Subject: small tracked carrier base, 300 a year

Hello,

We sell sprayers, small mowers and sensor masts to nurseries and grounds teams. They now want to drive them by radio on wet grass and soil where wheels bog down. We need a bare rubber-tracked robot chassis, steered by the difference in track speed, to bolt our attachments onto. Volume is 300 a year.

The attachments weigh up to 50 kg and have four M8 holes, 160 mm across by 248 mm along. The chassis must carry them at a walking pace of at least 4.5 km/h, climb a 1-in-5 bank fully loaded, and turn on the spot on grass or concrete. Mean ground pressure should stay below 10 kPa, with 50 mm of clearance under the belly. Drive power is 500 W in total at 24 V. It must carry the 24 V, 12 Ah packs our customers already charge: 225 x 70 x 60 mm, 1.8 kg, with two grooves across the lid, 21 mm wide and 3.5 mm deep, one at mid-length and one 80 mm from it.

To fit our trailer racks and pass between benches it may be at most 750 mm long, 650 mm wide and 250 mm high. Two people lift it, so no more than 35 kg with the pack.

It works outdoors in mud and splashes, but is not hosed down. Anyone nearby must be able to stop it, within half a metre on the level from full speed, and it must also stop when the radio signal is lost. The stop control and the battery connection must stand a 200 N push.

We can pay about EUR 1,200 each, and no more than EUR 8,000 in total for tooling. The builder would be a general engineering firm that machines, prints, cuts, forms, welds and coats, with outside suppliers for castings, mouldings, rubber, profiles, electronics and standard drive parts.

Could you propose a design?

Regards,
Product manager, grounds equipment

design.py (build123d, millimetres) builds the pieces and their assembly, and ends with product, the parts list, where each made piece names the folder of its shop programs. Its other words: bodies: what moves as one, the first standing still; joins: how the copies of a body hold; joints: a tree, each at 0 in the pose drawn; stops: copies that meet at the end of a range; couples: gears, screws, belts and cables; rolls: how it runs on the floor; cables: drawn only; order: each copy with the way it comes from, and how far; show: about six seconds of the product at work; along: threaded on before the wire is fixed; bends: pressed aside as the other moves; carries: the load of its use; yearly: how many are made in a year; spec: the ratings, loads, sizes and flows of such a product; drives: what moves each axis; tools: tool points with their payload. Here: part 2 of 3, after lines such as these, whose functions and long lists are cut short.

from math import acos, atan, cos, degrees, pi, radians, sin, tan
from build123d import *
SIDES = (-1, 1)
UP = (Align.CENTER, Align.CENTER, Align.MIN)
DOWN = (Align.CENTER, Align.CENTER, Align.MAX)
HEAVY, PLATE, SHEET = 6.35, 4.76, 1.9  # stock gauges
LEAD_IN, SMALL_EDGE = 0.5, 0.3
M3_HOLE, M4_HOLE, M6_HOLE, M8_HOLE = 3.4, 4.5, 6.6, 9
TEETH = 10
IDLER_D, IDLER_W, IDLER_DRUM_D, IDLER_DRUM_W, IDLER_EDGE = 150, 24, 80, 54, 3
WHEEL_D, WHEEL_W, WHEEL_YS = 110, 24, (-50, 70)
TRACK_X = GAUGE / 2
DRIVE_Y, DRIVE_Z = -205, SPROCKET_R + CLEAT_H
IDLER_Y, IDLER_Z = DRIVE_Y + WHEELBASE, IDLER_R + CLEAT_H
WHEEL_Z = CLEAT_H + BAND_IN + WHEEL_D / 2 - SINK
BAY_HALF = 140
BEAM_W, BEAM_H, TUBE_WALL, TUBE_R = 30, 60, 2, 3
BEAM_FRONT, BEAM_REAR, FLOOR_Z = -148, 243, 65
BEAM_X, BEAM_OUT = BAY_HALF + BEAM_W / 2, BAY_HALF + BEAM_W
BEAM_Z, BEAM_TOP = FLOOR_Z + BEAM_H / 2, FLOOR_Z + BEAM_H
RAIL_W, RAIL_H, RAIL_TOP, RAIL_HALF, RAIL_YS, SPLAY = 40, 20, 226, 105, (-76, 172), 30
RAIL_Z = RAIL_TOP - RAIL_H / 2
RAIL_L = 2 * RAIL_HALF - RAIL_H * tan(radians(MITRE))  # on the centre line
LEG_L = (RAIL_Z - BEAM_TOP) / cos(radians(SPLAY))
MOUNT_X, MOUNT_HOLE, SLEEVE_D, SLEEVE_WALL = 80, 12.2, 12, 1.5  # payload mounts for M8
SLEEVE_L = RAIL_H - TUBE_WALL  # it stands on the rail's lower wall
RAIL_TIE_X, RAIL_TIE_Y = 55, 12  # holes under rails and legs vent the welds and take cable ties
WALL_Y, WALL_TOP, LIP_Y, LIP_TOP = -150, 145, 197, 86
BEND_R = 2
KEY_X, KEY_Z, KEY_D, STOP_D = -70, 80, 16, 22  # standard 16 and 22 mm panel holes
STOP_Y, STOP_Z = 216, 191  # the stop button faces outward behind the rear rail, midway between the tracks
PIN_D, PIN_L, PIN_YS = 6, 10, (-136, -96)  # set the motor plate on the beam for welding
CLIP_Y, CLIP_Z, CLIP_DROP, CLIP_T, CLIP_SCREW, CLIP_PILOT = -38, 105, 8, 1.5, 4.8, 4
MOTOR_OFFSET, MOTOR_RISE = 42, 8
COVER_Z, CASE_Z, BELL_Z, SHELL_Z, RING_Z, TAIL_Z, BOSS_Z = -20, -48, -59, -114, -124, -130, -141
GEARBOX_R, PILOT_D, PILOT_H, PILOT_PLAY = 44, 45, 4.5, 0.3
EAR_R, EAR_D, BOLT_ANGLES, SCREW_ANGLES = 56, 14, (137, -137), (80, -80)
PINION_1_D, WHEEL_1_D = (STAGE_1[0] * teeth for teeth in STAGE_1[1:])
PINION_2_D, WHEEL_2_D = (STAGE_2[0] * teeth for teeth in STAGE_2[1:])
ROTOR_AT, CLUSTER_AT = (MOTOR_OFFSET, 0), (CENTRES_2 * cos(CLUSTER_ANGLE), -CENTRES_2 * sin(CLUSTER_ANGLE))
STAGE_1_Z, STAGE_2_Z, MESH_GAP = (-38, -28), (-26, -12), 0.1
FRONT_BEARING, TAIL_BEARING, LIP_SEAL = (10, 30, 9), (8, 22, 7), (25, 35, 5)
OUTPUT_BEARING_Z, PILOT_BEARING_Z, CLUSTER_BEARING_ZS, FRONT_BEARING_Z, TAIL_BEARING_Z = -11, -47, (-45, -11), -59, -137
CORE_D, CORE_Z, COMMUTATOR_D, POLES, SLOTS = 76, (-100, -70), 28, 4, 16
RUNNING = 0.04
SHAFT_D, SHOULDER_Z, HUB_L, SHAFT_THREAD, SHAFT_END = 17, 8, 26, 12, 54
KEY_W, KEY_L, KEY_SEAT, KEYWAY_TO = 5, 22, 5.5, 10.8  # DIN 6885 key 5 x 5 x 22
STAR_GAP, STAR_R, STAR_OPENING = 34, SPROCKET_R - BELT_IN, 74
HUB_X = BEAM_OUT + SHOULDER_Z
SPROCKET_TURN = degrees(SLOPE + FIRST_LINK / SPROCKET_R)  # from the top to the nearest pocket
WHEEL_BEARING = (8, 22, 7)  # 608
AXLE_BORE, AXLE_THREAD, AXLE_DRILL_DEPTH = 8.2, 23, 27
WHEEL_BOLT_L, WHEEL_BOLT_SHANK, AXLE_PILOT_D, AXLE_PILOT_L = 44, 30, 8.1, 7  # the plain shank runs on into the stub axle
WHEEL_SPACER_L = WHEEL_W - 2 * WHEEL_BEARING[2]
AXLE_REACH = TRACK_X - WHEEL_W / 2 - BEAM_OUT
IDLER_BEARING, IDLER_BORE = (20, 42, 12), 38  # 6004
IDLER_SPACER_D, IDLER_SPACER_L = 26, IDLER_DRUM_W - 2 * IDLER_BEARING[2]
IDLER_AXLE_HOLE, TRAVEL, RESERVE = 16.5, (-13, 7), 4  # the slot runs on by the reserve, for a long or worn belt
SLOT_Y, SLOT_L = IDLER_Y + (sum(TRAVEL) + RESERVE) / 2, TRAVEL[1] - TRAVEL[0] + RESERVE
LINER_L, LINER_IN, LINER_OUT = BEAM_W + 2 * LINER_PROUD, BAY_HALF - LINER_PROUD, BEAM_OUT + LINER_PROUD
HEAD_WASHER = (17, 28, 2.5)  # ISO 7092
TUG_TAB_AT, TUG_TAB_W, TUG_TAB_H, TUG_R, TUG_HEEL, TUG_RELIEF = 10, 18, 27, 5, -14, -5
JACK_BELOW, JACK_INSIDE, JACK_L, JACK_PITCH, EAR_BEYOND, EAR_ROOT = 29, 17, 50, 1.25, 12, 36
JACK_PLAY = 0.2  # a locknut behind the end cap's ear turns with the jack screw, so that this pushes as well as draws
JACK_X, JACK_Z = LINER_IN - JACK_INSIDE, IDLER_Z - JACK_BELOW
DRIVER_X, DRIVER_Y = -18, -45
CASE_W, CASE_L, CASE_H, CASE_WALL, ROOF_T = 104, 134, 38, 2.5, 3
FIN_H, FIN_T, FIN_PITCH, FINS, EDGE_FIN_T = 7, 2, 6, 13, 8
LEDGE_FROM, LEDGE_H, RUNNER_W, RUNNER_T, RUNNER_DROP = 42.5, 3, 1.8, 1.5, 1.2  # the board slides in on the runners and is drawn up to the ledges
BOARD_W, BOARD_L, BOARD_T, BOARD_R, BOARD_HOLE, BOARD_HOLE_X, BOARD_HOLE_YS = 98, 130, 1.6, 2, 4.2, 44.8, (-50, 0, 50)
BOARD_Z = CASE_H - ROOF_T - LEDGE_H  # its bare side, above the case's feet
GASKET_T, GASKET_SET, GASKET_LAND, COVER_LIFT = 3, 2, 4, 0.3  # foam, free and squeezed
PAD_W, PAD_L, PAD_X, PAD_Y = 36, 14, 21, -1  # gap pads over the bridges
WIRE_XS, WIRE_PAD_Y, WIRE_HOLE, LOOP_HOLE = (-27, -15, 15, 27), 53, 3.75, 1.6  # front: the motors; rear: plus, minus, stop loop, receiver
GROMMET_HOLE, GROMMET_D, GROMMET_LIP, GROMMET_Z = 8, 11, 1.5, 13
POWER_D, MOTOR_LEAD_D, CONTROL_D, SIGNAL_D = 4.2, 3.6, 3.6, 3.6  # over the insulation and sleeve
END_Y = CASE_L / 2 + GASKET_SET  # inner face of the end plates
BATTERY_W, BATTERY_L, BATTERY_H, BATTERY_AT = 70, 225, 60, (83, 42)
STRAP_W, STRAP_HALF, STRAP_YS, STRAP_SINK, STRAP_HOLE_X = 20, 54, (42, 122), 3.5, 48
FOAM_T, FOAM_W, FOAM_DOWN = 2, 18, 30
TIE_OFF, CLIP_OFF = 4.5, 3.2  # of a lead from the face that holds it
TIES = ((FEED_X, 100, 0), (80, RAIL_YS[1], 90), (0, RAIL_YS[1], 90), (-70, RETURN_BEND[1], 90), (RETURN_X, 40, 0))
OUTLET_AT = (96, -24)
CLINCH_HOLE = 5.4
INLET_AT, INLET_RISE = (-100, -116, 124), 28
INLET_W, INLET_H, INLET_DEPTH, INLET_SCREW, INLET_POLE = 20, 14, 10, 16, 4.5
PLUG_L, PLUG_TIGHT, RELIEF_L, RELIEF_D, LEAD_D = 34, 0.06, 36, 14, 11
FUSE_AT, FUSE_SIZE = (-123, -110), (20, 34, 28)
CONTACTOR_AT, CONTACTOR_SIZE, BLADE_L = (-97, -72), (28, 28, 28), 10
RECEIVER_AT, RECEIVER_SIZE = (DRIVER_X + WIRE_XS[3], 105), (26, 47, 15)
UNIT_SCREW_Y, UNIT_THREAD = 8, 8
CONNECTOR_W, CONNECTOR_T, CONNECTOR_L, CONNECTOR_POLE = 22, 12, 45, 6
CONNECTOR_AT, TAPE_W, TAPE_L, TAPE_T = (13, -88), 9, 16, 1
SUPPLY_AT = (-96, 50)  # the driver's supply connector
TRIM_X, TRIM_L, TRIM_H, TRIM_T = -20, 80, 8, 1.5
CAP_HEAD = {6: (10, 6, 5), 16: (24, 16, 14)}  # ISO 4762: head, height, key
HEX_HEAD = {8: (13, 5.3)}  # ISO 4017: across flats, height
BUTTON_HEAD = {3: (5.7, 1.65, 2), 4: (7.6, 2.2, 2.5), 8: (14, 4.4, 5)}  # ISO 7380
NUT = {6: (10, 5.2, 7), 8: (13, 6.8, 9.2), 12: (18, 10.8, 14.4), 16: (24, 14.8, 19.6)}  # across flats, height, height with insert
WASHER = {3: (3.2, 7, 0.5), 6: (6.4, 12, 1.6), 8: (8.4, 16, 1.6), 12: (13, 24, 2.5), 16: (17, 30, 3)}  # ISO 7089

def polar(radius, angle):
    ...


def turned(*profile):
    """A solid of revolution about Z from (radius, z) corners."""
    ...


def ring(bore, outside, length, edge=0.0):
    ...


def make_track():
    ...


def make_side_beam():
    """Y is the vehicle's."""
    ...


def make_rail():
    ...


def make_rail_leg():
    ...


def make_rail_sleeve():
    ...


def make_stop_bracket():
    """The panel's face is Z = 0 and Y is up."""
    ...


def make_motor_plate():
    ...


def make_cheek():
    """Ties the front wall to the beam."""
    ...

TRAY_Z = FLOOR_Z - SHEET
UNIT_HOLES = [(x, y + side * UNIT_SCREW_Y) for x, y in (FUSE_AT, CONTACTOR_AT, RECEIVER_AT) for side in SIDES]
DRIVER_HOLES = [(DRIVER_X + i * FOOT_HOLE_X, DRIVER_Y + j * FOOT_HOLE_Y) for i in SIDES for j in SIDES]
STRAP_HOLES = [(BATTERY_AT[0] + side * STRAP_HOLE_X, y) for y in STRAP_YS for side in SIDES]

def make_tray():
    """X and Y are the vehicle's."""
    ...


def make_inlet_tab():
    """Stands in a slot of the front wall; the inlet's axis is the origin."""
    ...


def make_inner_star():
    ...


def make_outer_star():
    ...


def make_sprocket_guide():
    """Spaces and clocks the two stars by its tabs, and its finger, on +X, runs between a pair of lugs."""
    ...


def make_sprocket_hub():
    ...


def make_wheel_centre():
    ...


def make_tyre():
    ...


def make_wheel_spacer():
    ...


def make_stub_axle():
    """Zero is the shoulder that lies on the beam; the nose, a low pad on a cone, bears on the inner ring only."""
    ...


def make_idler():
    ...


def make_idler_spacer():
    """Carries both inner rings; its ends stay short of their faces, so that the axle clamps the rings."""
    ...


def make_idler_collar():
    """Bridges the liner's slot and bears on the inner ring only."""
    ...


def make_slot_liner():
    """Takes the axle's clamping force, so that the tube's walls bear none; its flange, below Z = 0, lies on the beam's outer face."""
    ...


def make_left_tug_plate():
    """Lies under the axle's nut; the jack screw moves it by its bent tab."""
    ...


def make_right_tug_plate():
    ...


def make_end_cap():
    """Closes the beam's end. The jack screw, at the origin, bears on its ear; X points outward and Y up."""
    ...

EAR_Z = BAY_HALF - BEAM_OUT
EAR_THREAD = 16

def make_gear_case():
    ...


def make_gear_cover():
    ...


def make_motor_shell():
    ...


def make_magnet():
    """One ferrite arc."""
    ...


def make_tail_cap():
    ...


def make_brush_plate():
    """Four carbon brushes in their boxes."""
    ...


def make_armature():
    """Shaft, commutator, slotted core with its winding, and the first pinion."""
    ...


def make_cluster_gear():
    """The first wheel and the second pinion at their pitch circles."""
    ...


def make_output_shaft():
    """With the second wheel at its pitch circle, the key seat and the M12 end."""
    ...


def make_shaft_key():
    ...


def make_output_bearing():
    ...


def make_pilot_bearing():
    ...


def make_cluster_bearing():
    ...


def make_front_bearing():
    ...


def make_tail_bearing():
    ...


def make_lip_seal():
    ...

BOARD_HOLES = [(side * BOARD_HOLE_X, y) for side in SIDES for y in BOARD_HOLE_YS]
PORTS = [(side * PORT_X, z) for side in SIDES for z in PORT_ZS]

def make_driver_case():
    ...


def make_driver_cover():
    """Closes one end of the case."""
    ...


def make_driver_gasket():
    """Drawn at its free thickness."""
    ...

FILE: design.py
def make_driver_board():
    """It hangs parts down, so its X is the case's -X."""
    with BuildPart() as board:
        with BuildSketch():
            RectangleRounded(BOARD_W, BOARD_L, BOARD_R)
            with Locations(BOARD_HOLES):
                Circle(BOARD_HOLE / 2, mode=Mode.SUBTRACT)
            with Locations([(x, -WIRE_PAD_Y) for x in WIRE_XS] + [(-x, WIRE_PAD_Y) for x in WIRE_XS[:2]]):
                Circle(WIRE_HOLE / 2, mode=Mode.SUBTRACT)
            with Locations((-WIRE_XS[2], WIRE_PAD_Y)):
                Circle(LOOP_HOLE / 2, mode=Mode.SUBTRACT)
        extrude(amount=BOARD_T)
    return board.part


def make_board_nut():
    """Its knurled shank cuts into the board, and its screw draws it further in."""
    shank = BOARD_HOLE / 2 + 0.05
    return turned((1.5, -1.5), (shank, -1.5), (shank, 0), (2.75, 0), (2.75, 1.5), (1.5, 1.5))


def make_gap_pad():
    with BuildPart() as pad:
        Box(PAD_W, PAD_L, LEDGE_H, align=UP)
    return pad.part


def grommet(lead_d):
    """Drawn as stretched over its lead, which it grips."""
    bore, neck, lip = lead_d / 2, GROMMET_HOLE / 2, GROMMET_D / 2
    return turned((bore, -GROMMET_LIP), (lip - 1, -GROMMET_LIP), (lip, 0), (neck, 0), (neck, SHEET), (lip, SHEET), (lip - 1, SHEET + GROMMET_LIP), (bore, SHEET + GROMMET_LIP))


def make_grommet():
    return grommet(MOTOR_LEAD_D)


def make_power_grommet():
    return grommet(POWER_D)


# ---------------------------------------------------------------- supply and switchgear


def make_battery():
    """The straps lie in two recesses of its lid."""
    with BuildPart() as battery:
        Box(BATTERY_W, BATTERY_L, BATTERY_H, align=UP)
        fillet(battery.edges().filter_by(Axis.Z), 5)
        with Locations([(0, y - BATTERY_AT[1], BATTERY_H) for y in STRAP_YS]):
            Box(BATTERY_W, STRAP_W + 1, STRAP_SINK, align=DOWN, mode=Mode.SUBTRACT)
        with Locations((OUTLET_AT[0] - BATTERY_AT[0], OUTLET_AT[1] - BATTERY_AT[1], BATTERY_H)):
            Cone(9, 7, 4, align=UP)
    return battery.part


STRAP_IN, STRAP_H = BATTERY_W / 2 + FOAM_T, BATTERY_H - STRAP_SINK + FOAM_T


def make_battery_strap():
    with BuildPart() as strap:
        with BuildSketch(Plane.XZ) as section:
            inside = [(STRAP_HALF, 0), (STRAP_IN, 0), (STRAP_IN, STRAP_H)]
            outside = [(STRAP_IN + SHEET, STRAP_H + SHEET), (STRAP_IN + SHEET, SHEET), (STRAP_HALF, SHEET)]
            Polygon(*inside, *[(-x, z) for x, z in reversed(inside)], *[(-x, z) for x, z in reversed(outside)], *outside, align=None)
            for corners, radius in (((inside[1], outside[0]), BEND_R + SHEET), ((inside[2], outside[1]), BEND_R)):
                fillet([v for v in section.vertices() if any(abs(abs(v.X) - x) + abs(v.Y - z) < 0.01 for x, z in corners)], radius)
        extrude(amount=STRAP_W / 2, both=True)
        with GridLocations(2 * STRAP_HOLE_X, 0, 2, 1):
            Cylinder(M4_HOLE / 2, SHEET, align=UP, mode=Mode.SUBTRACT)
    return strap.part


def make_strap_pad():
    """Lines the strap's top and sides."""
    with BuildPart() as pad:
        Box(2 * STRAP_IN, FOAM_W, FOAM_DOWN, align=DOWN)
        fillet(pad.edges().filter_by(Axis.Y).group_by(Axis.Z)[-1], BEND_R)
        with Locations((0, 0, -FOAM_T)):
            Box(BATTERY_W, FOAM_W, FOAM_DOWN, align=DOWN, mode=Mode.SUBTRACT)
    return pad.part


def make_cable_tie():
    """Drawn tight round a lead that runs along Y; its barb snaps behind a sheet or a tube's wall."""
    stem = M4_HOLE / 2 - 0.1
    with BuildPart() as tie:
        add(turned((0, -TUBE_WALL - 3), (stem - 0.8, -TUBE_WALL - 3), (stem + 0.6, -TUBE_WALL), (stem, -TUBE_WALL), (stem, 0), (3.5, 0), (3.5, 2.2), (0, 2.2)))
        with Locations(Plane.XZ * Pos(0, TIE_OFF, -1.25)):
            add(ring(CONTROL_D, CONTROL_D + 2, 2.5))
    return tie.part


def make_cable_clip():
    """Its screw is the origin, and the lead runs along X below it."""
    with BuildPart() as clip:
        with BuildSketch(Plane.YZ):
            with Locations((-CLIP_DROP, 0)):
                Rectangle(CLIP_DROP + 5, CLIP_T, align=Align.MIN)
            with Locations((-CLIP_DROP, CLIP_OFF)):
                Circle(CONTROL_D / 2 + 1)
                Circle(CONTROL_D / 2, mode=Mode.SUBTRACT)
        extrude(amount=5, both=True)
        Cylinder(CLIP_SCREW / 2 + 0.2, CLIP_T, align=UP, mode=Mode.SUBTRACT)
    return clip.part


def housing(size):
    """A moulded box with two M4 inserts in its underside."""
    with BuildPart() as box:
        Box(*size, align=UP)
        fillet(box.edges().filter_by(Axis.Z), 2)
        with GridLocations(0, 2 * UNIT_SCREW_Y, 1, 2):
            Cylinder(2, UNIT_THREAD, align=UP, mode=Mode.SUBTRACT)
    return box.part


FUSE_STUD = (-3, -10.5)


def make_fuse_block():
    """A 40 A and a 2 A blade fuse stand under its cover."""
    with BuildPart() as block:
        add(housing(FUSE_SIZE))
        with Locations((*FUSE_STUD, FUSE_SIZE[2])):
            Cylinder(3.5, 4, align=UP)
        with Locations((0, 6, FUSE_SIZE[2])):
            Box(19, 19, 9, align=UP)
    return block.part


POWER_BLADE_Z, COIL_BLADE_Z, BLADE_X = 8, 22, 7


def make_contactor():
    """With the insulated receptacles on its blades."""
    with BuildPart() as relay:
        add(housing(CONTACTOR_SIZE))
        for z, size in ((POWER_BLADE_Z, (11, BLADE_L, 5)), (COIL_BLADE_Z, (7.5, BLADE_L, 3))):
            with Locations([(side * BLADE_X, (CONTACTOR_SIZE[1] + BLADE_L) / 2, z) for side in SIDES]):
                Box(*size)
    return relay.part


def make_receiver():
    with BuildPart() as receiver:
        add(housing(RECEIVER_SIZE))
        with Locations((0, -RECEIVER_SIZE[1] / 2, 8)):  # keyed servo plug
            Box(11, 12, 5)
        with Locations((0, RECEIVER_SIZE[1] / 2 - 4, RECEIVER_SIZE[2])):  # aerial
            Cylinder(1.5, 15, align=UP)
    return receiver.part


STOP_DEPTH, KEY_DEPTH, PANEL_NUT_H = 22, 26, 5


def make_stop_button():
    """Latching mushroom, normally closed; the panel's face is Z = 0."""
    neck = STOP_D / 2
    return turned((0, -STOP_DEPTH), (neck - 1, -STOP_DEPTH), (neck - 1, -14), (neck, -14), (neck, 0), (14, 0), (14, 5), (8, 6), (8, 12), (15, 13), (15, 18), (12, 21), (0, 22))


def make_key_switch():
    neck = KEY_D / 2
    with BuildPart() as switch:
        add(turned((0, -KEY_DEPTH), (neck - 1, -KEY_DEPTH), (neck - 1, -14), (neck, -14), (neck, 0), (10, 0), (9, 3), (0, 3)))
        with BuildSketch(Plane.XZ):
            with Locations((0, 14)):
                Circle(9)
            Rectangle(6, 8, align=(Align.CENTER, Align.MIN))
        extrude(amount=1, both=True)
    return switch.part


def make_stop_nut():
    return hex_nut(STOP_D, 27, PANEL_NUT_H)


def make_key_nut():
    return hex_nut(KEY_D, 19, PANEL_NUT_H)


def make_inlet():
    """Its flange lies behind the tab; the plug enters from +Z."""
    with BuildPart() as inlet:
        with BuildSketch():
            RectangleRounded(2 * INLET_SCREW + 9, INLET_H + 4, 4)
            with GridLocations(2 * INLET_SCREW, 0, 2, 1):
                Circle(1.5, mode=Mode.SUBTRACT)
        extrude(amount=-6)
        with BuildSketch(Plane.XY.offset(PLATE)):
            RectangleRounded(INLET_W, INLET_H, 3)
        extrude(amount=-INLET_DEPTH - PLATE)
        with BuildSketch(Plane.XY.offset(PLATE)):
            add(plug_nose())
        extrude(amount=-9, mode=Mode.SUBTRACT)
    return inlet.part


def plug_nose(tight=0.0):
    """Two cut corners key it."""
    with BuildSketch() as nose:
        Rectangle(INLET_W - 4 + tight, INLET_H - 4 + tight)
        chamfer(nose.vertices().group_by(Axis.Y)[-1], 3)
    return nose.sketch


def make_battery_plug():
    with BuildPart() as plug:
        with BuildSketch():
            RectangleRounded(INLET_W + 3, INLET_H + 6, 4)
        extrude(amount=PLUG_L - 8)
        for z, size in ((PLUG_L - 8, (INLET_W + 3, INLET_H + 6, 4)), (PLUG_L, (RELIEF_D + 3, RELIEF_D + 2, 4))):
            with BuildSketch(Plane.XY.offset(z)):
                RectangleRounded(*size)
        loft()
        with Locations([(side * (INLET_W + 3) / 2, 0, z) for side in SIDES for z in (6, 13, 20)]):
            Box(2, 10, 2, mode=Mode.SUBTRACT)
        with BuildSketch():
            add(plug_nose(PLUG_TIGHT))
        extrude(amount=-8)
    return plug.part


def make_strain_relief():
    """Moulded on the plug."""
    with BuildPart() as relief:
        Cone(RELIEF_D / 2 + 0.5, RELIEF_D / 2 - 0.5, RELIEF_L, align=UP)
        with Locations([(0, 0, z) for z in (17, 23, 29)]):
            add(ring(LEAD_D + 0.5, RELIEF_D + 2, 1.5), mode=Mode.SUBTRACT)
    return relief.part


def make_motor_socket():
    """The driver's half of a keyed two-pole connector; the wires leave at -Z."""
    with BuildPart() as socket:
        Box(CONNECTOR_W, CONNECTOR_T, CONNECTOR_L * 0.6, align=UP)
        fillet(socket.edges().filter_by(Axis.Z), 1.5)
        with Locations((CONNECTOR_W / 2, 0, 20)):  # latch
            Box(5, 6, 12)
        with Locations((0, 0, CONNECTOR_L * 0.6)):
            Box(CONNECTOR_W - 3, CONNECTOR_T - 3, 12, align=DOWN, mode=Mode.SUBTRACT)
    return socket.part


def make_motor_plug():
    with BuildPart() as plug:
        Box(CONNECTOR_W, CONNECTOR_T, CONNECTOR_L * 0.4, align=UP)
        fillet(plug.edges().filter_by(Axis.Z), 1.5)
        Box(CONNECTOR_W - 3, CONNECTOR_T - 3, 11, align=DOWN)
    return plug.part


def make_supply_socket():
    return make_motor_socket()


def make_supply_plug():
    return make_motor_plug()


def make_tape_pad():
    with BuildPart() as pad:
        Box(TAPE_W, TAPE_L, TAPE_T, align=UP)
    return pad.part


def make_edge_trim():
    """Guards the motor leads where they cross the front wall."""
    with BuildPart() as trim:
        with Locations((0, 0, TRIM_T)):
            Box(TRIM_L, SHEET + 2 * TRIM_T, TRIM_H, align=DOWN)
        fillet(trim.edges().filter_by(Axis.X).group_by(Axis.Z)[-1], 2)
        Box(TRIM_L, SHEET, TRIM_H, align=DOWN, mode=Mode.SUBTRACT)
    return trim.part


# ---------------------------------------------------------------- standard parts


def socket_screw(thread, length, head, height, key):
    with BuildPart() as screw:
        add(head)
        add(turned((0, -length), (thread * 0.42, -length), (thread / 2, thread * 0.08 - length), (thread / 2, 0), (0, 0)))
        with BuildSketch(Plane.XY.offset(height)):
            RegularPolygon(key / 2, 6, major_radius=False)
        extrude(amount=-0.55 * height, mode=Mode.SUBTRACT)
    return screw.part


def cap_screw(thread, length):
    d, height, key = CAP_HEAD[thread]
    head = turned((0, 0), (d / 2, 0), (d / 2, 0.9 * height), (d / 2 - 0.1 * height, height), (0, height))
    return socket_screw(thread, length, head, height, key)


def button_screw(thread, length):
    d, height, key = BUTTON_HEAD[thread]
    with BuildPart() as head:
        with BuildSketch(Plane.XZ):
            with BuildLine():
                Polyline((0.62 * key, height), (0, height), (0, 0), (d / 2, 0), (d / 2, 0.15 * height))
                RadiusArc((d / 2, 0.15 * height), (0.62 * key, height), -0.55 * d)
            make_face()
        revolve(axis=Axis.Z)
    return socket_screw(thread, length, head.part, height, key)


def hex_nut(thread, flats, height, with_insert=0):
    corner = flats / 2 / cos(pi / 6)
    edge = (corner - flats / 2) * 0.8
    with BuildPart() as nut:
        with BuildSketch():
            RegularPolygon(corner, 6)
        extrude(amount=height)
        add(turned((0, 0), (flats / 2 - 0.1, 0), (corner + 0.1, edge), (corner + 0.1, height - edge), (flats / 2 - 0.1, height), (0, height)), mode=Mode.INTERSECT)
        if with_insert:
            add(turned((0, height), (0.47 * flats, height), (0.47 * flats, with_insert - 0.07 * flats), (0.4 * flats, with_insert), (0, with_insert)))
        Cylinder(thread / 2, 2 * flats, align=UP, mode=Mode.SUBTRACT)
    return nut.part


def race_split(bearing):
    return bearing[0] + 0.32 * (bearing[1] - bearing[0])


def inner_ring(bearing):
    return ring(bearing[0], race_split(bearing), bearing[2])


def outer_ring(bearing):
    """With its balls and seals."""
    inside, outside, width = race_split(bearing) / 2 + 0.05, bearing[1] / 2, bearing[2]
    seal = outside - 0.1 * (bearing[1] - bearing[0])
    return turned((inside, 0.3), (seal, 0.3), (seal, 0), (outside, 0), (outside, width), (seal, width), (seal, width - 0.3), (inside, width - 0.3))


def make_wheel_inner_ring():
    return inner_ring(WHEEL_BEARING)


def make_wheel_outer_ring():
    return outer_ring(WHEEL_BEARING)


def make_idler_inner_ring():
    return inner_ring(IDLER_BEARING)


def make_idler_outer_ring():
    return outer_ring(IDLER_BEARING)


def make_wheel_bolt():
    with BuildPart() as bolt:
        add(button_screw(8, WHEEL_BOLT_L))
        with Locations((0, 0, -WHEEL_BOLT_SHANK)):
            add(ring(WHEEL_BEARING[0] - RUNNING, WHEEL_BEARING[0] + 1, WHEEL_BOLT_SHANK), mode=Mode.SUBTRACT)
    return bolt.part


def make_idler_bolt():
    return cap_screw(16, 150)


def make_motor_bolt():
    return cap_screw(6, 50)


def make_motor_screw():
    return cap_screw(6, 16)


def make_tray_screw():
    return button_screw(4, 8)


def make_board_screw():
    return button_screw(3, 20)


def make_cover_screw():
    return button_screw(3, 10)


def make_clip_screw():
    """Pan head."""
    with BuildPart() as screw:
        add(turned((0, -13), (0.5, -13), (CLIP_SCREW / 2, -9.2), (CLIP_SCREW / 2, 0), (4.55, 0), (4.55, 2.3), (3.05, 4), (0, 4)))
        with Locations((0, 0, 4)):
            with PolarLocations(0, 2, angular_range=180):
                Box(5, 1, 2.5, align=DOWN, mode=Mode.SUBTRACT)
    return screw.part


def make_inlet_screw():
    return button_screw(3, 10)


def make_strap_screw():
    return button_screw(4, 6)


def make_jack_screw():
    """Threaded to its head."""
    flats, height = HEX_HEAD[8]
    with BuildPart() as screw:
        add(hex_nut(8, flats, height))
        add(turned((0, -JACK_L), (4 - LEAD_IN, -JACK_L), (4, LEAD_IN - JACK_L), (4, height), (0, height)))
    return screw.part


def make_plate_pin():
    return ring(PIN_D - 2.4, PIN_D, PIN_L, SMALL_EDGE)


def make_motor_nut():
    return hex_nut(6, *NUT[6])


def make_jack_nut():
    return hex_nut(8, *NUT[8])


def make_sprocket_nut():
    return hex_nut(12, *NUT[12])


def make_idler_nut():
    return hex_nut(16, *NUT[16])


def make_motor_washer():
    return ring(*WASHER[6])


def make_sprocket_washer():
    return ring(*WASHER[12])


def make_idler_washer():
    return ring(*WASHER[16])


def make_head_washer():
    return ring(*HEAD_WASHER)


def make_jack_washer():
    return ring(*WASHER[8])


def make_board_washer():
    return ring(*WASHER[3])


def make_clinch_nut():
    return turned((2, -0.9), (CLINCH_HOLE / 2, -0.9), (CLINCH_HOLE / 2, 0), (3.95, 0), (3.95, 2), (2, 2))


# ---------------------------------------------------------------- places


def across(side, x, y, z, way=1):
    """On one side of the vehicle, Z pointing outward (or inward, with way -1)."""
    return Location(Plane((side * x, y, z), x_dir=(0, 1, 0), z_dir=(side * way, 0, 0)))


def upright(side, x, y, z, thickness):
    """For a plate whose inner face is x from the middle."""
    return across(1, x if side > 0 else -x - thickness, y, z)


def on_motor(side, at=(0, 0), z=0):
    return Location(Plane((side * BEAM_OUT, DRIVE_Y, DRIVE_Z), x_dir=(0, *polar(1, 180 - MOTOR_RISE)), z_dir=(side, 0, 0))) * Pos(*at, z)


def on_sprocket(side, x):
    return Location(Plane((side * x, DRIVE_Y, DRIVE_Z), x_dir=(0, *polar(1, 90 - SPROCKET_TURN)), z_dir=(side, 0, 0)))


def on_jack(side, y):
    return Location(Plane((side * JACK_X, y, JACK_Z), x_dir=(0, 0, 1), z_dir=(0, 1, 0)))


def on_beam_end(side):
    """X points outward and Y up."""
    return Location(Plane((side * JACK_X, BEAM_REAR + (PLATE if side > 0 else 0), JACK_Z), x_dir=(side, 0, 0), z_dir=(0, -side, 0)))


def on_panel(x, y, z, way=1):
    return Location(Plane((x, y, z), x_dir=(1, 0, 0), z_dir=(0, way, 0)))


def on_case_end(end, at=(0, 0), y=END_Y):
    """Z points out of the case and Y up."""
    return CASE * Location(Plane((at[0], end * y, at[1]), x_dir=(-end, 0, 0), z_dir=(0, end, 0)))


def leg_place(side, y):
    down = Vector(side * sin(radians(SPLAY)), 0, -cos(radians(SPLAY)))
    return Location(Plane(Vector(side * RAIL_L / 2, y, RAIL_Z) + down * LEG_L / 2, x_dir=down, z_dir=(0, -side, 0)))


def lead(d, finish, *corners):
    """A cable along straight runs, bent at each corner to a little over three diameters."""
    points = [Vector(corner) for corner in corners]
    ways = [(b - a).normalized() for a, b in zip(points, points[1:])]
    through = [(points[0], ways[0])]
    for corner, before, after in zip(points[1:], ways, ways[1:]):
        tangent = 3.1 * d * tan(radians(before.get_angle(after)) / 2)
        through += [(corner - before * tangent, before), (corner + after * tangent, after)]
    through.append((points[-1], ways[-1]))
    return {"d": d, "finish": finish, "through": [["frame", [round(v, 2) for v in at], [round(v, 4) for v in way]] for at, way in through]}


WHEELS = [(side, y) for side in SIDES for y in WHEEL_YS]
FLIP = Rot(180, 0, 0)
CASE = Pos(DRIVER_X, DRIVER_Y, FLOOR_Z)
CASE_TOP = FLOOR_Z + CASE_H + FIN_H
BOARD = CASE * Pos(0, 0, BOARD_Z) * Rot(0, 180, 0)
INLET = Location(Plane(INLET_AT, x_dir=(0, 1, 0), z_dir=(cos(radians(INLET_RISE)), 0, sin(radians(INLET_RISE)))))
CONNECTORS = (
    Pos(DRIVER_X + sum(WIRE_XS[:2]) / 2, WALL_Y + SHEET + TAPE_T + CONNECTOR_T / 2, 92),  # on the front wall
    Location(Plane((CONNECTOR_AT[0], CONNECTOR_AT[1], CASE_TOP + TAPE_T + CONNECTOR_W / 2), x_dir=(0, 0, 1), z_dir=(-1, 0, 0))),
)
SUPPLY = Location(Plane((*SUPPLY_AT, FLOOR_Z + TAPE_T + CONNECTOR_T / 2), x_dir=(-1, 0, 0), z_dir=(0, -1, 0)))
PLUG_AT, PLUG_MIDDLE = Pos(0, 0, CONNECTOR_L * 0.6), CONNECTOR_L * 0.8
TAPES = (  # the halves on the driver's leads come away with it
    CONNECTORS[0] * Pos(0, -CONNECTOR_T / 2, PLUG_MIDDLE) * Rot(90, 0, 0),
    CONNECTORS[1] * Pos(-CONNECTOR_W / 2, 0, 13) * Rot(0, -90, 0) * Rot(0, 0, 90),
    Pos(SUPPLY_AT[0], SUPPLY_AT[1] - PLUG_MIDDLE, FLOOR_Z),
)
RAIL_TIES = [Pos(s * RAIL_TIE_X, RAIL_YS[1] + RAIL_TIE_Y, RAIL_TOP - RAIL_H) * FLIP * Rot(0, 0, 90) for s in SIDES]
LEG_TIES = [leg_place(s, RAIL_YS[1]) * Pos(0, -RAIL_H / 2, 0) * Rot(90, 0, 0) * Rot(0, 0, 90) for s in SIDES]
CLIP = across(1, -BAY_HALF, CLIP_Y, CLIP_Z)

if __name__ == "__main__":
    track, side_beam, rail, rail_leg, rail_sleeve = make_track(), make_side_beam(), make_rail(), make_rail_leg(), make_rail_sleeve()
    motor_plate, cheek, stub_axle = make_motor_plate(), make_cheek(), make_stub_axle()
    inner_star, outer_star, guide, hub = make_inner_star(), make_outer_star(), make_sprocket_guide(), make_sprocket_hub()
    centre, tyre, wheel_spacer = make_wheel_centre(), make_tyre(), make_wheel_spacer()
    idler, idler_spacer, collar, liner, end_cap = make_idler(), make_idler_spacer(), make_idler_collar(), make_slot_liner(), make_end_cap()
    gear_case, gear_cover, shell, magnet, tail_cap = make_gear_case(), make_gear_cover(), make_motor_shell(), make_magnet(), make_tail_cap()
    armature, cluster, output = make_armature(), make_cluster_gear(), make_output_shaft()
    tray_screw, board_screw, cover_screw, strap, tie = make_tray_screw(), make_board_screw(), make_cover_screw(), make_battery_strap(), make_cable_tie()

    assembly = Compound(children=[
        Pos(0, 0, TRAY_Z) * make_tray(),  # Tray-1
        *[Pos(s * BEAM_X, 0, BEAM_Z) * side_beam for s in SIDES],  # Side beam
        *[Pos(0, y, RAIL_Z) * Rot(90, 0, 0) * rail for y in RAIL_YS],  # Rail
        *[leg_place(s, y) * rail_leg for y in RAIL_YS for s in SIDES],  # Rail leg
        *[Pos(s * MOUNT_X, y, RAIL_TOP - SLEEVE_L) * rail_sleeve for y in RAIL_YS for s in SIDES],  # Rail sleeve
        *[upright(s, BEAM_OUT, DRIVE_Y, DRIVE_Z, HEAVY) * motor_plate for s in SIDES],  # Motor plate
        *[across(s, BEAM_OUT + HEAVY, y, BEAM_Z, -1) * make_plate_pin() for s in SIDES for y in PIN_YS],  # Plate pin
        *[upright(s, BAY_HALF - PLATE, WALL_Y, FLOOR_Z, PLATE) * cheek for s in SIDES],  # Cheek
        *[across(s, BEAM_OUT, y, WHEEL_Z) * stub_axle for s, y in WHEELS],  # Stub axle
        *[across(s, BEAM_OUT, SLOT_Y, IDLER_Z, -1) * liner for s in SIDES],  # Slot liner
        *[on_beam_end(s) * end_cap for s in SIDES],  # End cap
        on_panel(0, STOP_Y, STOP_Z, -1) * make_stop_bracket(),  # Stop bracket-1
        INLET * make_inlet_tab(),  # Inlet tab-1
        *[Pos(s * TRACK_X, DRIVE_Y, DRIVE_Z) * track for s in SIDES],  # Track

        *[on_motor(s) * gear_case for s in SIDES],  # Gear case
        *[on_motor(s) * gear_cover for s in SIDES],  # Gear cover
        *[on_motor(s, ROTOR_AT, SHELL_Z) * shell for s in SIDES],  # Motor shell
        *[on_motor(s, ROTOR_AT) * Rot(0, 0, k * 360 / POLES) * magnet for s in SIDES for k in range(POLES)],  # Magnet
        *[on_motor(s, ROTOR_AT) * tail_cap for s in SIDES],  # Tail cap
        *[on_motor(s, ROTOR_AT) * make_brush_plate() for s in SIDES],  # Brush plate
        *[on_motor(s, ROTOR_AT) * armature for s in SIDES],  # Armature
        *[on_motor(s, CLUSTER_AT) * cluster for s in SIDES],  # Cluster gear
        *[on_sprocket(s, BEAM_OUT) * output for s in SIDES],  # Output shaft
        *[on_motor(s, z=OUTPUT_BEARING_Z) * make_output_bearing() for s in SIDES],  # Output bearing
        *[on_motor(s, z=PILOT_BEARING_Z) * make_pilot_bearing() for s in SIDES],  # Pilot bearing
        *[on_motor(s, CLUSTER_AT, z) * make_cluster_bearing() for s in SIDES for z in CLUSTER_BEARING_ZS],  # Cluster bearing
        *[on_motor(s, ROTOR_AT, FRONT_BEARING_Z) * make_front_bearing() for s in SIDES],  # Front bearing
        *[on_motor(s, ROTOR_AT, TAIL_BEARING_Z) * make_tail_bearing() for s in SIDES],  # Tail bearing
        *[on_motor(s, z=PILOT_H - LIP_SEAL[2]) * make_lip_seal() for s in SIDES],  # Lip seal
        *[on_motor(s, polar(EAR_R, a), HEAVY) * make_motor_bolt() for s in SIDES for a in BOLT_ANGLES],  # Motor bolt
        *[on_motor(s, polar(EAR_R, a), EAR_Z) * FLIP * make_motor_washer() for s in SIDES for a in BOLT_ANGLES],  # Motor washer
        *[on_motor(s, polar(EAR_R, a), EAR_Z - WASHER[6][2]) * FLIP * make_motor_nut() for s in SIDES for a in BOLT_ANGLES],  # Motor nut
        *[on_motor(s, polar(EAR_R, a), HEAVY) * make_motor_screw() for s in SIDES for a in SCREW_ANGLES],  # Motor screw

        *[on_sprocket(s, HUB_X + HUB_L / 2) * Pos(KEY_SEAT, 0, 0) * make_shaft_key() for s in SIDES],  # Shaft key
        *[on_sprocket(s, HUB_X) * hub for s in SIDES],  # Sprocket hub
        *[on_sprocket(s, TRACK_X - STAR_GAP / 2 - PLATE) * inner_star for s in SIDES],  # Inner star
        *[on_sprocket(s, TRACK_X) * Rot(0, 0, k * 360 / TEETH) * Rot(90, 0, 0) * Pos(0, 0, -PLATE / 2) * guide for s in SIDES for k in range(TEETH)],  # Sprocket guide
        *[on_sprocket(s, TRACK_X + STAR_GAP / 2) * outer_star for s in SIDES],  # Outer star
        *[on_sprocket(s, HUB_X + HUB_L) * make_sprocket_washer() for s in SIDES],  # Sprocket washer
        *[on_sprocket(s, HUB_X + HUB_L + WASHER[12][2]) * make_sprocket_nut() for s in SIDES],  # Sprocket nut

        *[across(s, TRACK_X, y, WHEEL_Z) * centre for s, y in WHEELS],  # Wheel centre
        *[across(s, TRACK_X, y, WHEEL_Z) * tyre for s, y in WHEELS],  # Tyre
        *[across(s, TRACK_X + w * WHEEL_SPACER_L / 2, y, WHEEL_Z, w) * make_wheel_outer_ring() for s, y in WHEELS for w in SIDES],  # Wheel outer ring
        *[across(s, TRACK_X + w * WHEEL_SPACER_L / 2, y, WHEEL_Z, w) * make_wheel_inner_ring() for s, y in WHEELS for w in SIDES],  # Wheel inner ring
        *[across(s, TRACK_X - WHEEL_SPACER_L / 2, y, WHEEL_Z) * wheel_spacer for s, y in WHEELS],  # Wheel spacer
        *[across(s, TRACK_X + WHEEL_W / 2, y, WHEEL_Z) * make_wheel_bolt() for s, y in WHEELS],  # Wheel bolt

        *[across(s, TRACK_X, IDLER_Y, IDLER_Z) * idler for s in SIDES],  # Idler
        *[across(s, TRACK_X + w * IDLER_SPACER_L / 2, IDLER_Y, IDLER_Z, w) * make_idler_outer_ring() for s in SIDES for w in SIDES],  # Idler outer ring
        *[across(s, TRACK_X + w * IDLER_SPACER_L / 2, IDLER_Y, IDLER_Z, w) * make_idler_inner_ring() for s in SIDES for w in SIDES],  # Idler inner ring
        *[across(s, TRACK_X, IDLER_Y, IDLER_Z) * idler_spacer for s in SIDES],  # Idler spacer
        *[across(s, LINER_OUT, IDLER_Y, IDLER_Z) * collar for s in SIDES],  # Idler collar
        *[across(s, TRACK_X + IDLER_DRUM_W / 2, IDLER_Y, IDLER_Z) * make_head_washer() for s in SIDES],  # Head washer
        *[across(s, TRACK_X + IDLER_DRUM_W / 2 + HEAD_WASHER[2], IDLER_Y, IDLER_Z) * make_idler_bolt() for s in SIDES],  # Idler bolt
        across(1, -LINER_IN, IDLER_Y, IDLER_Z) * make_left_tug_plate(),  # Left tug plate-1
        across(1, LINER_IN, IDLER_Y, IDLER_Z) * make_right_tug_plate(),  # Right tug plate-1
        *[across(s, LINER_IN - PLATE, IDLER_Y, IDLER_Z, -1) * make_idler_washer() for s in SIDES],  # Idler washer
        *[across(s, LINER_IN - PLATE - WASHER[16][2], IDLER_Y, IDLER_Z, -1) * make_idler_nut() for s in SIDES],  # Idler nut
        *[on_jack(s, BEAM_REAR + PLATE) * make_jack_washer() for s in SIDES],  # Jack washer
        *[on_jack(s, BEAM_REAR + PLATE + WASHER[8][2]) * make_jack_screw() for s in SIDES],  # Jack screw
        *[on_jack(s, BEAM_REAR - JACK_PLAY) * FLIP * make_jack_nut() for s in SIDES],  # Jack nut

        CASE * make_driver_case(),  # Driver case-1
        BOARD * make_driver_board(),  # Driver board-1
        *[BOARD * Pos(-x, y, BOARD_T) * make_board_nut() for x, y in BOARD_HOLES],  # Board nut
        *[CASE * Pos(s * PAD_X, PAD_Y, BOARD_Z) * make_gap_pad() for s in SIDES],  # Gap pad
        *[CASE * Pos(x, y, CASE_H + FIN_H) * make_board_washer() for x, y in BOARD_HOLES],  # Board washer
        *[CASE * Pos(x, y, CASE_H + FIN_H + WASHER[3][2]) * board_screw for x, y in BOARD_HOLES],  # Board screw
        *[on_case_end(end, y=END_Y - GASKET_T) * make_driver_gasket() for end in SIDES],  # Driver gasket
        *[on_case_end(end) * make_driver_cover() for end in SIDES],  # Driver cover
        *[on_case_end(end, port, END_Y + SHEET) * cover_screw for end in SIDES for port in PORTS],  # Cover screw
        *[on_case_end(end, (x, GROMMET_Z)) * make_grommet() for end, xs in zip(SIDES, (WIRE_XS, WIRE_XS[2:])) for x in xs],  # Grommet

        *[on_case_end(1, (x, GROMMET_Z)) * make_power_grommet() for x in WIRE_XS[:2]],  # Power grommet
        *[place * tie for place in [Pos(x, y, FLOOR_Z) * Rot(0, 0, turn) for x, y, turn in TIES] + RAIL_TIES + LEG_TIES],  # Cable tie
        CLIP * make_cable_clip(),  # Cable clip-1
        CLIP * Pos(0, 0, CLIP_T) * make_clip_screw(),  # Clip screw-1
        Pos(*FUSE_AT, FLOOR_Z) * make_fuse_block(),  # Fuse block-1
        Pos(*CONTACTOR_AT, FLOOR_Z) * make_contactor(),  # Contactor-1
        Pos(*RECEIVER_AT, FLOOR_Z) * make_receiver(),  # Receiver-1
        *[Pos(x, y, TRAY_Z) * FLIP * tray_screw for x, y in DRIVER_HOLES + UNIT_HOLES],  # Tray screw
        Pos(*BATTERY_AT, FLOOR_Z) * make_battery(),  # Battery-1
        *[Pos(BATTERY_AT[0], y, FLOOR_Z) * strap for y in STRAP_YS],  # Battery strap
        *[Pos(BATTERY_AT[0], y, FLOOR_Z + STRAP_H) * make_strap_pad() for y in STRAP_YS],  # Strap pad
        *[Pos(x, y, TRAY_Z) * FLIP * make_clinch_nut() for x, y in STRAP_HOLES],  # Clinch nut
        *[Pos(x, y, FLOOR_Z + SHEET) * make_strap_screw() for x, y in STRAP_HOLES],  # Strap screw
        on_panel(0, STOP_Y, STOP_Z) * make_stop_button(),  # Stop button-1
        on_panel(0, STOP_Y - SHEET, STOP_Z, -1) * make_stop_nut(),  # Stop nut-1
        on_panel(KEY_X, LIP_Y, KEY_Z) * make_key_switch(),  # Key switch-1
        on_panel(KEY_X, LIP_Y - SHEET, KEY_Z, -1) * make_key_nut(),  # Key nut-1
        INLET * make_inlet(),  # Inlet-1
        *[INLET * Pos(s * INLET_SCREW, 0, PLATE) * make_inlet_screw() for s in SIDES],  # Inlet screw
        INLET * Pos(0, 0, PLATE) * make_battery_plug(),  # Battery plug-1
        INLET * Pos(0, 0, PLATE + PLUG_L) * make_strain_relief(),  # Strain relief-1
        *[place * make_tape_pad() for place in TAPES],  # Tape pad
        *[place * make_motor_socket() for place in CONNECTORS],  # Motor socket
        *[place * PLUG_AT * make_motor_plug() for place in CONNECTORS],  # Motor plug
        SUPPLY * make_supply_socket(),  # Supply socket-1
        SUPPLY * PLUG_AT * make_supply_plug(),  # Supply plug-1
        Pos(TRIM_X, WALL_Y + SHEET / 2, WALL_TOP) * make_edge_trim(),  # Edge trim-1
    ])


BLACK, ZINC, BRIGHT = "#0c0c0e paint", "zinc steel", "#cdd3d9 paint"
BLACKENED = "blackened steel"  # black zinc
GEAR_MOTOR = "brushed DC gear motor 24 V 250 W 3000 rpm with 20:1 spur gearbox"
BATTERY_LEAD = "battery lead 2 x 4 mm2 with moulded keyed plug 60 A"
CONNECTOR = "keyed two-pole connector 30 A"
SUPPLY_CONNECTOR = "keyed connector, two poles of 60 A and a signal pin"
SCOOTER_WHEEL = "kick-scooter wheel 110 x 24, polyurethane tyre on a nylon centre"
STOP = "emergency stop button 22 mm, short sealed body, latching, normally closed, 24 V 3 A"
KEY = "key switch 16 mm, 24 V 2 A"
NAMES = ("left", "right")


def made(folder, material, finish, **more):
    return {"folder": folder, "material": material, "finish": finish, **more}


def unit(name, finish, material, grams, **more):
    return {"bought": name, "finish": finish, "material": material, "grams": grams, **more}


def thread(male, d, pitch, start, end):
    return {"male": male, "d": d, "pitch": pitch, "from": list(start), "to": list(end)}


def copies(piece, *numbers):
    return [f"{piece}-{n}" for n in numbers]


def nth(n, *pieces):
    return [f"{piece}-{n}" for piece in pieces]


def pair(n, *pieces):
    """The two copies of each piece that belong to the nth side or wheel."""
    return [copy for piece in pieces for copy in copies(piece, 2 * n - 1, 2 * n)]


def put(names, way, travel):
    return {"put": names, "from": list(way), "travel": travel}


def hinge(name, on, at):
    return {"name": name, "type": "hinge", "on": on, "moves": name, "at": list(at), "axis": [-1, 0, 0]}


STEEL = "mild steel S235"
INSERTS = [thread(False, 4, 0.7, (0, s * UNIT_SCREW_Y, 0), (0, s * UNIT_SCREW_Y, UNIT_THREAD)) for s in SIDES]
pieces = {
    "Tray": made("tray", STEEL, BLACK),
    "Side beam": made("side_beam", STEEL, BLACK),
    "Rail": made("rail", STEEL, BLACK),
    "Rail leg": made("rail_leg", STEEL, BLACK),
    "Rail sleeve": made("rail_sleeve", STEEL, BLACK),
    "Motor plate": made("motor_plate", STEEL, BLACK),
    "Cheek": made("cheek", STEEL, BLACK),
    "Stub axle": made("stub_axle", STEEL, BLACK, threads=[thread(False, 8, 1.25, (0, 0, AXLE_REACH - AXLE_PILOT_L), (0, 0, AXLE_REACH - AXLE_THREAD))]),
    "Slot liner": made("slot_liner", STEEL, BLACK),
    "End cap": made("end_cap", STEEL, BLACK),
    "Stop bracket": made("stop_bracket", STEEL, BLACK),
    "Inlet tab": made("inlet_tab", STEEL, BLACK),
    "Sprocket hub": made("sprocket_hub", STEEL, BLACK),
    "Inner star": made("inner_star", STEEL, BLACK),
    "Outer star": made("outer_star", STEEL, BLACK),
    "Sprocket guide": made("sprocket_guide", STEEL, BLACK),
    "Idler": made("idler", "acetal (POM)", "#1c1c1e plastic"),
    "Idler spacer": made("idler_spacer", "free-cutting steel 11SMnPb30", ZINC),
    "Idler collar": made("idler_collar", "free-cutting steel 11SMnPb30", ZINC),
    "Left tug plate": made("left_tug_plate", STEEL, BLACK, threads=[thread(False, 8, JACK_PITCH, (TUG_TAB_AT, -JACK_BELOW, JACK_INSIDE), (TUG_TAB_AT - PLATE, -JACK_BELOW, JACK_INSIDE))]),
    "Right tug plate": made("right_tug_plate", STEEL, BLACK, threads=[thread(False, 8, JACK_PITCH, (TUG_TAB_AT, -JACK_BELOW, -JACK_INSIDE), (TUG_TAB_AT - PLATE, -JACK_BELOW, -JACK_INSIDE))]),
    "Driver case": made("driver_case", "aluminium 6063-T6", "black anodised aluminium"),
    "Driver cover": made("driver_cover", "aluminium 5052-H32", "black anodised aluminium"),
    "Driver gasket": made("driver_gasket", "foam", "black rubber"),  # closed-cell EPDM
    "Driver board": made("driver_board", "FR4", "green"),
    "Battery strap": made("battery_strap", STEEL, BLACK),
    "Track": unit("endless corded rubber track belt 130 x 58 x 24", "#26292d rubber", "rubber", 2400),
    "Gear case": unit(GEAR_MOTOR, BRIGHT, "aluminium A380", 370),
    "Gear cover": unit(GEAR_MOTOR, BRIGHT, "aluminium A380", 230, threads=[thread(False, 6, 1, (*polar(EAR_R, a), 0), (*polar(EAR_R, a), -EAR_THREAD)) for a in SCREW_ANGLES]),
    "Motor shell": unit(GEAR_MOTOR, BLACK, "steel", 390),
    "Magnet": unit(GEAR_MOTOR, "dark grey", "ferrite", 80),
    "Tail cap": unit(GEAR_MOTOR, BRIGHT, "aluminium A380", 130),
    "Brush plate": unit(GEAR_MOTOR, "brown plastic", "bakelite", 40),
    "Armature": unit(GEAR_MOTOR, "copper", "steel", 900),
    "Cluster gear": unit(GEAR_MOTOR, "steel", "steel", 120),
    "Output shaft": unit(GEAR_MOTOR, "steel", "steel", 450, threads=[thread(True, SHAFT_THREAD, 1.75, (0, 0, SHAFT_END), (0, 0, SHOULDER_Z + HUB_L - 1))]),
    "Output bearing": unit(GEAR_MOTOR, "steel", "steel", 42),
    "Pilot bearing": unit(GEAR_MOTOR, "steel", "steel", 22),
    "Cluster bearing": unit(GEAR_MOTOR, "steel", "steel", 7),
    "Front bearing": unit(GEAR_MOTOR, "steel", "steel", 32),
    "Tail bearing": unit(GEAR_MOTOR, "steel", "steel", 12),
    "Lip seal": unit(GEAR_MOTOR, "black rubber", "rubber NBR", 4),
    "Shaft key": unit("parallel key DIN 6885 A 5 x 5 x 22", "steel", "steel C45", 4),
    "Wheel centre": unit(SCOOTER_WHEEL, "#111113 plastic", "PA6-GF30", 55),
    "Tyre": unit(SCOOTER_WHEEL, "#38383b rubber", "TPU", 70),
    "Wheel spacer": unit("scooter bearing spacer 8 x 12 x 10", ZINC, "steel", 5),
    "Wheel bolt": unit("button-head scooter axle bolt M8 x 44, class 10.9, plain shank 30", ZINC, "steel", 20, threads=[thread(True, 8, 1.25, (0, 0, -WHEEL_BOLT_SHANK), (0, 0, -WHEEL_BOLT_L))]),
    "Wheel outer ring": {"bought": "BEARING 608"},
    "Wheel inner ring": {"bought": "BEARING 608"},
    "Idler outer ring": {"bought": "BEARING 6004", "finish": "black rubber"},  # a steel ring with rubber seals
    "Idler inner ring": {"bought": "BEARING 6004"},
    "Motor bolt": {"bought": "ISO4762 M6x50", "finish": ZINC},
    "Motor screw": {"bought": "ISO4762 M6x16", "finish": ZINC},
    "Motor washer": {"bought": "ISO7089 M6", "finish": ZINC},
    "Motor nut": {"bought": "ISO7040 M6", "finish": ZINC},
    "Sprocket washer": {"bought": "ISO7089 M12", "finish": BLACKENED},
    "Sprocket nut": {"bought": "ISO7040 M12", "finish": BLACKENED},
    "Idler bolt": {"bought": "ISO4762 M16x150", "finish": BLACKENED},
    "Head washer": unit("small hardened washer ISO 7092, 17 x 28 x 2.5, 300 HV", ZINC, "steel", 8),
    "Idler washer": {"bought": "ISO7089 M16", "finish": BLACKENED},
    "Idler nut": {"bought": "ISO7040 M16", "finish": BLACKENED},
    "Jack screw": {"bought": f"ISO4017 M8x{JACK_L}", "finish": BLACKENED},
    "Jack nut": {"bought": "ISO7040 M8", "finish": BLACKENED},
    "Jack washer": {"bought": "ISO7089 M8", "finish": BLACKENED},
    "Plate pin": unit("slotted spring pin ISO 8752, 6 x 10", BLACKENED, "steel", 1.4),  # drawn as driven in
    "Tray screw": {"bought": "ISO7380 M4x8", "finish": ZINC},
    "Strap screw": {"bought": "ISO7380 M4x6", "finish": ZINC},
    "Board screw": {"bought": "ISO7380 M3x20", "finish": BLACKENED},
    "Board washer": {"bought": "NYLON M3", "finish": "#111113 plastic"},  # seals the screw's hole
    "Board nut": unit("knurled broaching nut M3 for circuit boards", ZINC, "steel", 0.3, threads=[thread(False, 3, 0.5, (0, 0, 1.5), (0, 0, -1.5))]),
    "Cover screw": {"bought": "ISO7380 M3x10", "finish": BLACKENED},
    "Clip screw": {"bought": "TAPPING 4.8x13", "finish": ZINC},
    "Inlet screw": {"bought": "ISO7380 M3x10", "finish": ZINC},
    "Clinch nut": {"bought": "CLINCH M4", "finish": ZINC},
    "Gap pad": unit("thermal gap pad 36 x 14 x 3.5, 6 W/mK", "grey rubber", "silicone", 5),  # drawn as fitted, squeezed to 3
    "Grommet": unit("rubber grommet for an 8 mm hole, bore 3", "black rubber", "rubber EPDM", 0.4),
    "Power grommet": unit("rubber grommet for an 8 mm hole, bore 3.5", "black rubber", "rubber EPDM", 0.4),
    "Cable tie": unit("push-mount cable tie for a 4.5 mm hole", "#111113 plastic", "PA6", 0.5),
    "Cable clip": unit("nylon P-clip for a 3.5 mm lead", "#111113 plastic", "PA6", 0.5),
    "Strap pad": unit("self-adhesive EPDM foam strip 130 x 18 x 3", "black rubber", "foam", 1),  # drawn as fitted, squeezed to 2
    "Tape pad": unit("double-sided acrylic foam tape 1 mm", "dark grey", "foam", 0.2),
    "Edge trim": unit("clip-on rubber edge trim", "black rubber", "rubber EPDM", 3),
    "Battery": unit("lithium-ion battery pack 24 V 12 Ah, 40 A, 60 A peak, with protection board and thermistor", "#111113 plastic", "ABS", 1800),
    "Fuse block": unit("blade fuse block with splash cover, 40 A and 2 A fuses, 32 V", "#111113 plastic", "PA6-GF30", 35, threads=INSERTS),
    "Contactor": unit("sealed contactor relay 70 A, coil 24 V with diode", "#111113 plastic", "PBT-GF30", 50, threads=INSERTS),
    "Receiver": unit("2.4 GHz radio receiver 5 V with fail-safe", "#111113 plastic", "ABS", 16, threads=INSERTS),
    "Stop button": unit(STOP, "#c0281e plastic", "PA6", 35, threads=[thread(True, STOP_D, 1.5, (0, 0, 0), (0, 0, -14))]),
    "Stop nut": unit("panel nut M22 x 1.5", "#111113 plastic", "PA6", 2, threads=[thread(False, STOP_D, 1.5, (0, 0, 0), (0, 0, PANEL_NUT_H))]),
    "Key switch": unit(KEY, "#111113 plastic", "PA6", 20, threads=[thread(True, KEY_D, 1, (0, 0, 0), (0, 0, -14))]),
    "Key nut": unit("panel nut M16 x 1", "#111113 plastic", "PA6", 1, threads=[thread(False, KEY_D, 1, (0, 0, 0), (0, 0, PANEL_NUT_H))]),
    "Inlet": unit("keyed two-pole panel socket 60 A with brass M3 inserts", "#111113 plastic", "PA6", 10, threads=[thread(False, 3, 0.5, (s * INLET_SCREW, 0, 0), (s * INLET_SCREW, 0, -6)) for s in SIDES]),
    "Battery plug": unit(BATTERY_LEAD, "#cfc8c4 plastic", "PVC", 18),
    "Strain relief": unit(BATTERY_LEAD, "#f96425 plastic", "PVC", 5),
    "Motor socket": unit(CONNECTOR, "white plastic", "PA6", 7),
    "Motor plug": unit(CONNECTOR, "white plastic", "PA6", 6),
    "Supply socket": unit(SUPPLY_CONNECTOR, "#111113 plastic", "PA6", 9),
    "Supply plug": unit(SUPPLY_CONNECTOR, "#111113 plastic", "PA6", 8),
}

BACK_OFF, DRAW_UP = (-360 * end / JACK_PITCH for end in TRAVEL)  # of the jack screw, in degrees
TUGS = ("Left tug plate-1", "Right tug plate-1")
FRONT_GROMMETS, REAR_GROMMETS = copies("Grommet", 1, 2, 3, 4), copies("Grommet", 5, 6) + copies("Power grommet", 1, 2)
FLOOR_TIES = copies("Cable tie", *range(1, len(TIES) + 1))
UPPER_TIES = copies("Cable tie", *range(len(TIES) + 1, len(TIES) + 5))
BOARD_NUTS, BOARD_WASHERS, BOARD_SCREWS = (copies(piece, *range(1, len(BOARD_HOLES) + 1)) for piece in ("Board nut", "Board washer", "Board screw"))
GUIDES = [copies("Sprocket guide", *range(k * TEETH + 1, (k + 1) * TEETH + 1)) for k in (0, 1)]
bodies, joints, couples, stops, drives = {"frame": ["Tray-1"]}, [], [], [], []
joins = [
    *[["Tray-1", f"Clinch nut-{n}", "press"] for n in range(1, 5)],
    *[["Driver board-1", copy, "press"] for copy in BOARD_NUTS],
    *[[f"Driver cover-{n}", copy, "snap"] for n, grommets in ((1, FRONT_GROMMETS), (2, REAR_GROMMETS)) for copy in grommets],
    *[["Tray-1", copy, "snap"] for copy in FLOOR_TIES],
    *[[holder, copy, "snap"] for holder, copy in zip(("Rail-2", "Rail-2", "Rail leg-3", "Rail leg-4"), UPPER_TIES)],
    *[[*nth(n, "Battery strap", "Strap pad"), "glue"] for n in (1, 2)],
    ["Tray-1", "Inlet tab-1", "weld"],  # all welds are MIG fillets or plugs
    ["Rail-2", "Stop bracket-1", "weld"],
    ["Tray-1", "Edge trim-1", "clamp"],  # by its own steel spring core
    *[["Driver board-1", f"Gap pad-{n}", "glue"] for n in (1, 2)],  # only tacky; the board's screws squeeze them
    *[[f"Tape pad-{n}", other, "glue"] for n, both in enumerate((("Tray-1", "Motor plug-1"), ("Driver case-1", "Motor socket-2"), ("Tray-1", "Supply plug-1")), 1) for other in both],
    ["Inlet-1", "Battery plug-1", "press"],  # a plug's grip of about 30 N: it is pulled by hand to charge or isolate the pack
]
for n, side, name, tug, guides in zip((1, 2), SIDES, NAMES, TUGS, GUIDES):
    sprocket, tension, jack = (f"{name} {part}" for part in ("sprocket", "tension", "jack screw"))
    bodies |= {
        sprocket: nth(n, "Output shaft", "Shaft key", "Sprocket hub", "Inner star", "Outer star", "Sprocket washer", "Sprocket nut") + guides,
        f"{name} cluster": nth(n, "Cluster gear"),
        f"{name} armature": nth(n, "Armature"),
        tension: [tug, *nth(n, "Idler bolt", "Head washer", "Idler collar", "Idler spacer", "Idler washer", "Idler nut"), *pair(n, "Idler inner ring")],
        jack: nth(n, "Jack screw", "Jack washer", "Jack nut"),
        f"{name} idler": nth(n, "Idler") + pair(n, "Idler outer ring"),
    }
    joints += [
        hinge(sprocket, "frame", (side * TRACK_X, DRIVE_Y, DRIVE_Z)),
        hinge(f"{name} cluster", "frame", on_motor(side, CLUSTER_AT, STAGE_1_Z[1]).position),
        hinge(f"{name} armature", "frame", on_motor(side, ROTOR_AT, CORE_Z[1]).position),
        {"name": tension, "type": "slide", "on": "frame", "moves": tension, "at": [side * BEAM_X, IDLER_Y, IDLER_Z], "axis": [0, 1, 0], "range": list(TRAVEL),
         "holds_by": [tug, f"Slot liner-{n}"]},  # the M16 nut is eased first
        {"name": jack, "type": "hinge", "on": "frame", "moves": jack, "at": [side * JACK_X, BEAM_REAR + PLATE, JACK_Z], "axis": [0, 1, 0], "range": [DRAW_UP, BACK_OFF]},
        hinge(f"{name} idler", tension, (side * TRACK_X, IDLER_Y, IDLER_Z)),
    ]
    stops += [{"joint": tension, "at": end, "between": nth(n, *meeting)} for end, meeting in zip(TRAVEL, (("Idler bolt", "Slot liner"), ("Idler", "Track")))]
    couples += [
        {"follows": tension, "drive": jack, "ratio": -JACK_PITCH / 360, "between": [tug, f"Jack screw-{n}"]},
        {"follows": f"{name} cluster", "drive": sprocket, "ratio": -WHEEL_2_D / PINION_2_D, "between": nth(n, "Cluster gear", "Output shaft"), "unit": True},
        {"follows": f"{name} armature", "drive": f"{name} cluster", "ratio": -WHEEL_1_D / PINION_1_D, "between": nth(n, "Armature", "Cluster gear"), "unit": True},
        {"follows": f"{name} idler", "drive": sprocket, "between": nth(n, "Idler", "Outer star"), "belt": f"Track-{n}"},
    ]
    # 0.8 N m at 3000 rpm through 20:1 at 85 %; the driver limits the current to 30 A. A pivot on concrete with the full load takes 20 N m, a short-time duty.
    drives.append({"joint": sprocket, "by": nth(n, "Motor shell", "Armature"), "rated": 13.5, "peak": 30, "speed": 900, "brake": False})
    joins += [
        *[[f"Side beam-{n}", other, "weld"] for other in ["Tray-1", *nth(n, "Motor plate", "Cheek", "Slot liner", "End cap"), *pair(n, "Stub axle"), *copies("Rail leg", n, n + 2)]],
        *[[holder, pin, "press"] for holder in nth(n, "Motor plate", "Side beam") for pin in pair(n, "Plate pin")],
        ["Tray-1", f"Cheek-{n}", "weld"],
        *[[f"Rail-{n}", other, "weld"] for other in pair(n, "Rail leg", "Rail sleeve")],
        [*nth(n, "Sprocket hub", "Inner star"), "weld"],
        *[[plate, copy, "weld"] for plate in nth(n, "Inner star", "Outer star") for copy in guides],
        *[[f"Idler-{n}", outer, "press"] for outer in pair(n, "Idler outer ring")],
    ]
for n, (side, y) in enumerate(WHEELS, 1):
    wheel = f"{NAMES[side > 0]} road wheel {WHEEL_YS.index(y) + 1}"
    bodies[wheel] = nth(n, "Wheel centre", "Tyre") + pair(n, "Wheel outer ring")
    joints.append(hinge(wheel, "frame", (side * TRACK_X, y, WHEEL_Z)))
    couples.append({"follows": wheel, "drive": f"{NAMES[side > 0]} sprocket", "between": [f"Tyre-{n}", f"Inner star-{1 + (side > 0)}"], "belt": f"Track-{1 + (side > 0)}"})
    joins += [[f"Wheel centre-{n}", outer, "press"] for outer in pair(n, "Wheel outer ring")]

ABOVE, BELOW, FRONT, REAR = (0, 0, 1), (0, 0, -1), (0, -1, 0), (0, 1, 0)
INLET_WAY = tuple(Plane(INLET).z_dir)
order = [{"put": ["Tray-1"]}, put(copies("Clinch nut", 1, 2, 3, 4), BELOW, 10), put(["Inlet tab-1"], REAR, 40)]
for n, side in zip((1, 2), SIDES):
    out = (side, 0, 0)
    order += [
        {"group": f"side {n}", "steps": [
            {"put": nth(n, "Side beam")},
            put(pair(n, "Stub axle") + nth(n, "Slot liner"), out, 40),
            put(pair(n, "Plate pin"), out, 10),
            put(nth(n, "Motor plate"), out, 20),
            put(nth(n, "End cap"), REAR, 20)]},
        put([f"@side {n}"], ABOVE, 100),
        put(nth(n, "Cheek"), ABOVE, 90),
    ]
for n in (1, 2):
    order += [
        {"group": f"rail {n}", "steps": [{"put": nth(n, "Rail")}, put(pair(n, "Rail sleeve"), ABOVE, 25), put(pair(n, "Rail leg"), BELOW, 30)]},
        put([f"@rail {n}"], ABOVE, 40),
    ]
order.append(put(["Stop bracket-1"], REAR, 20))
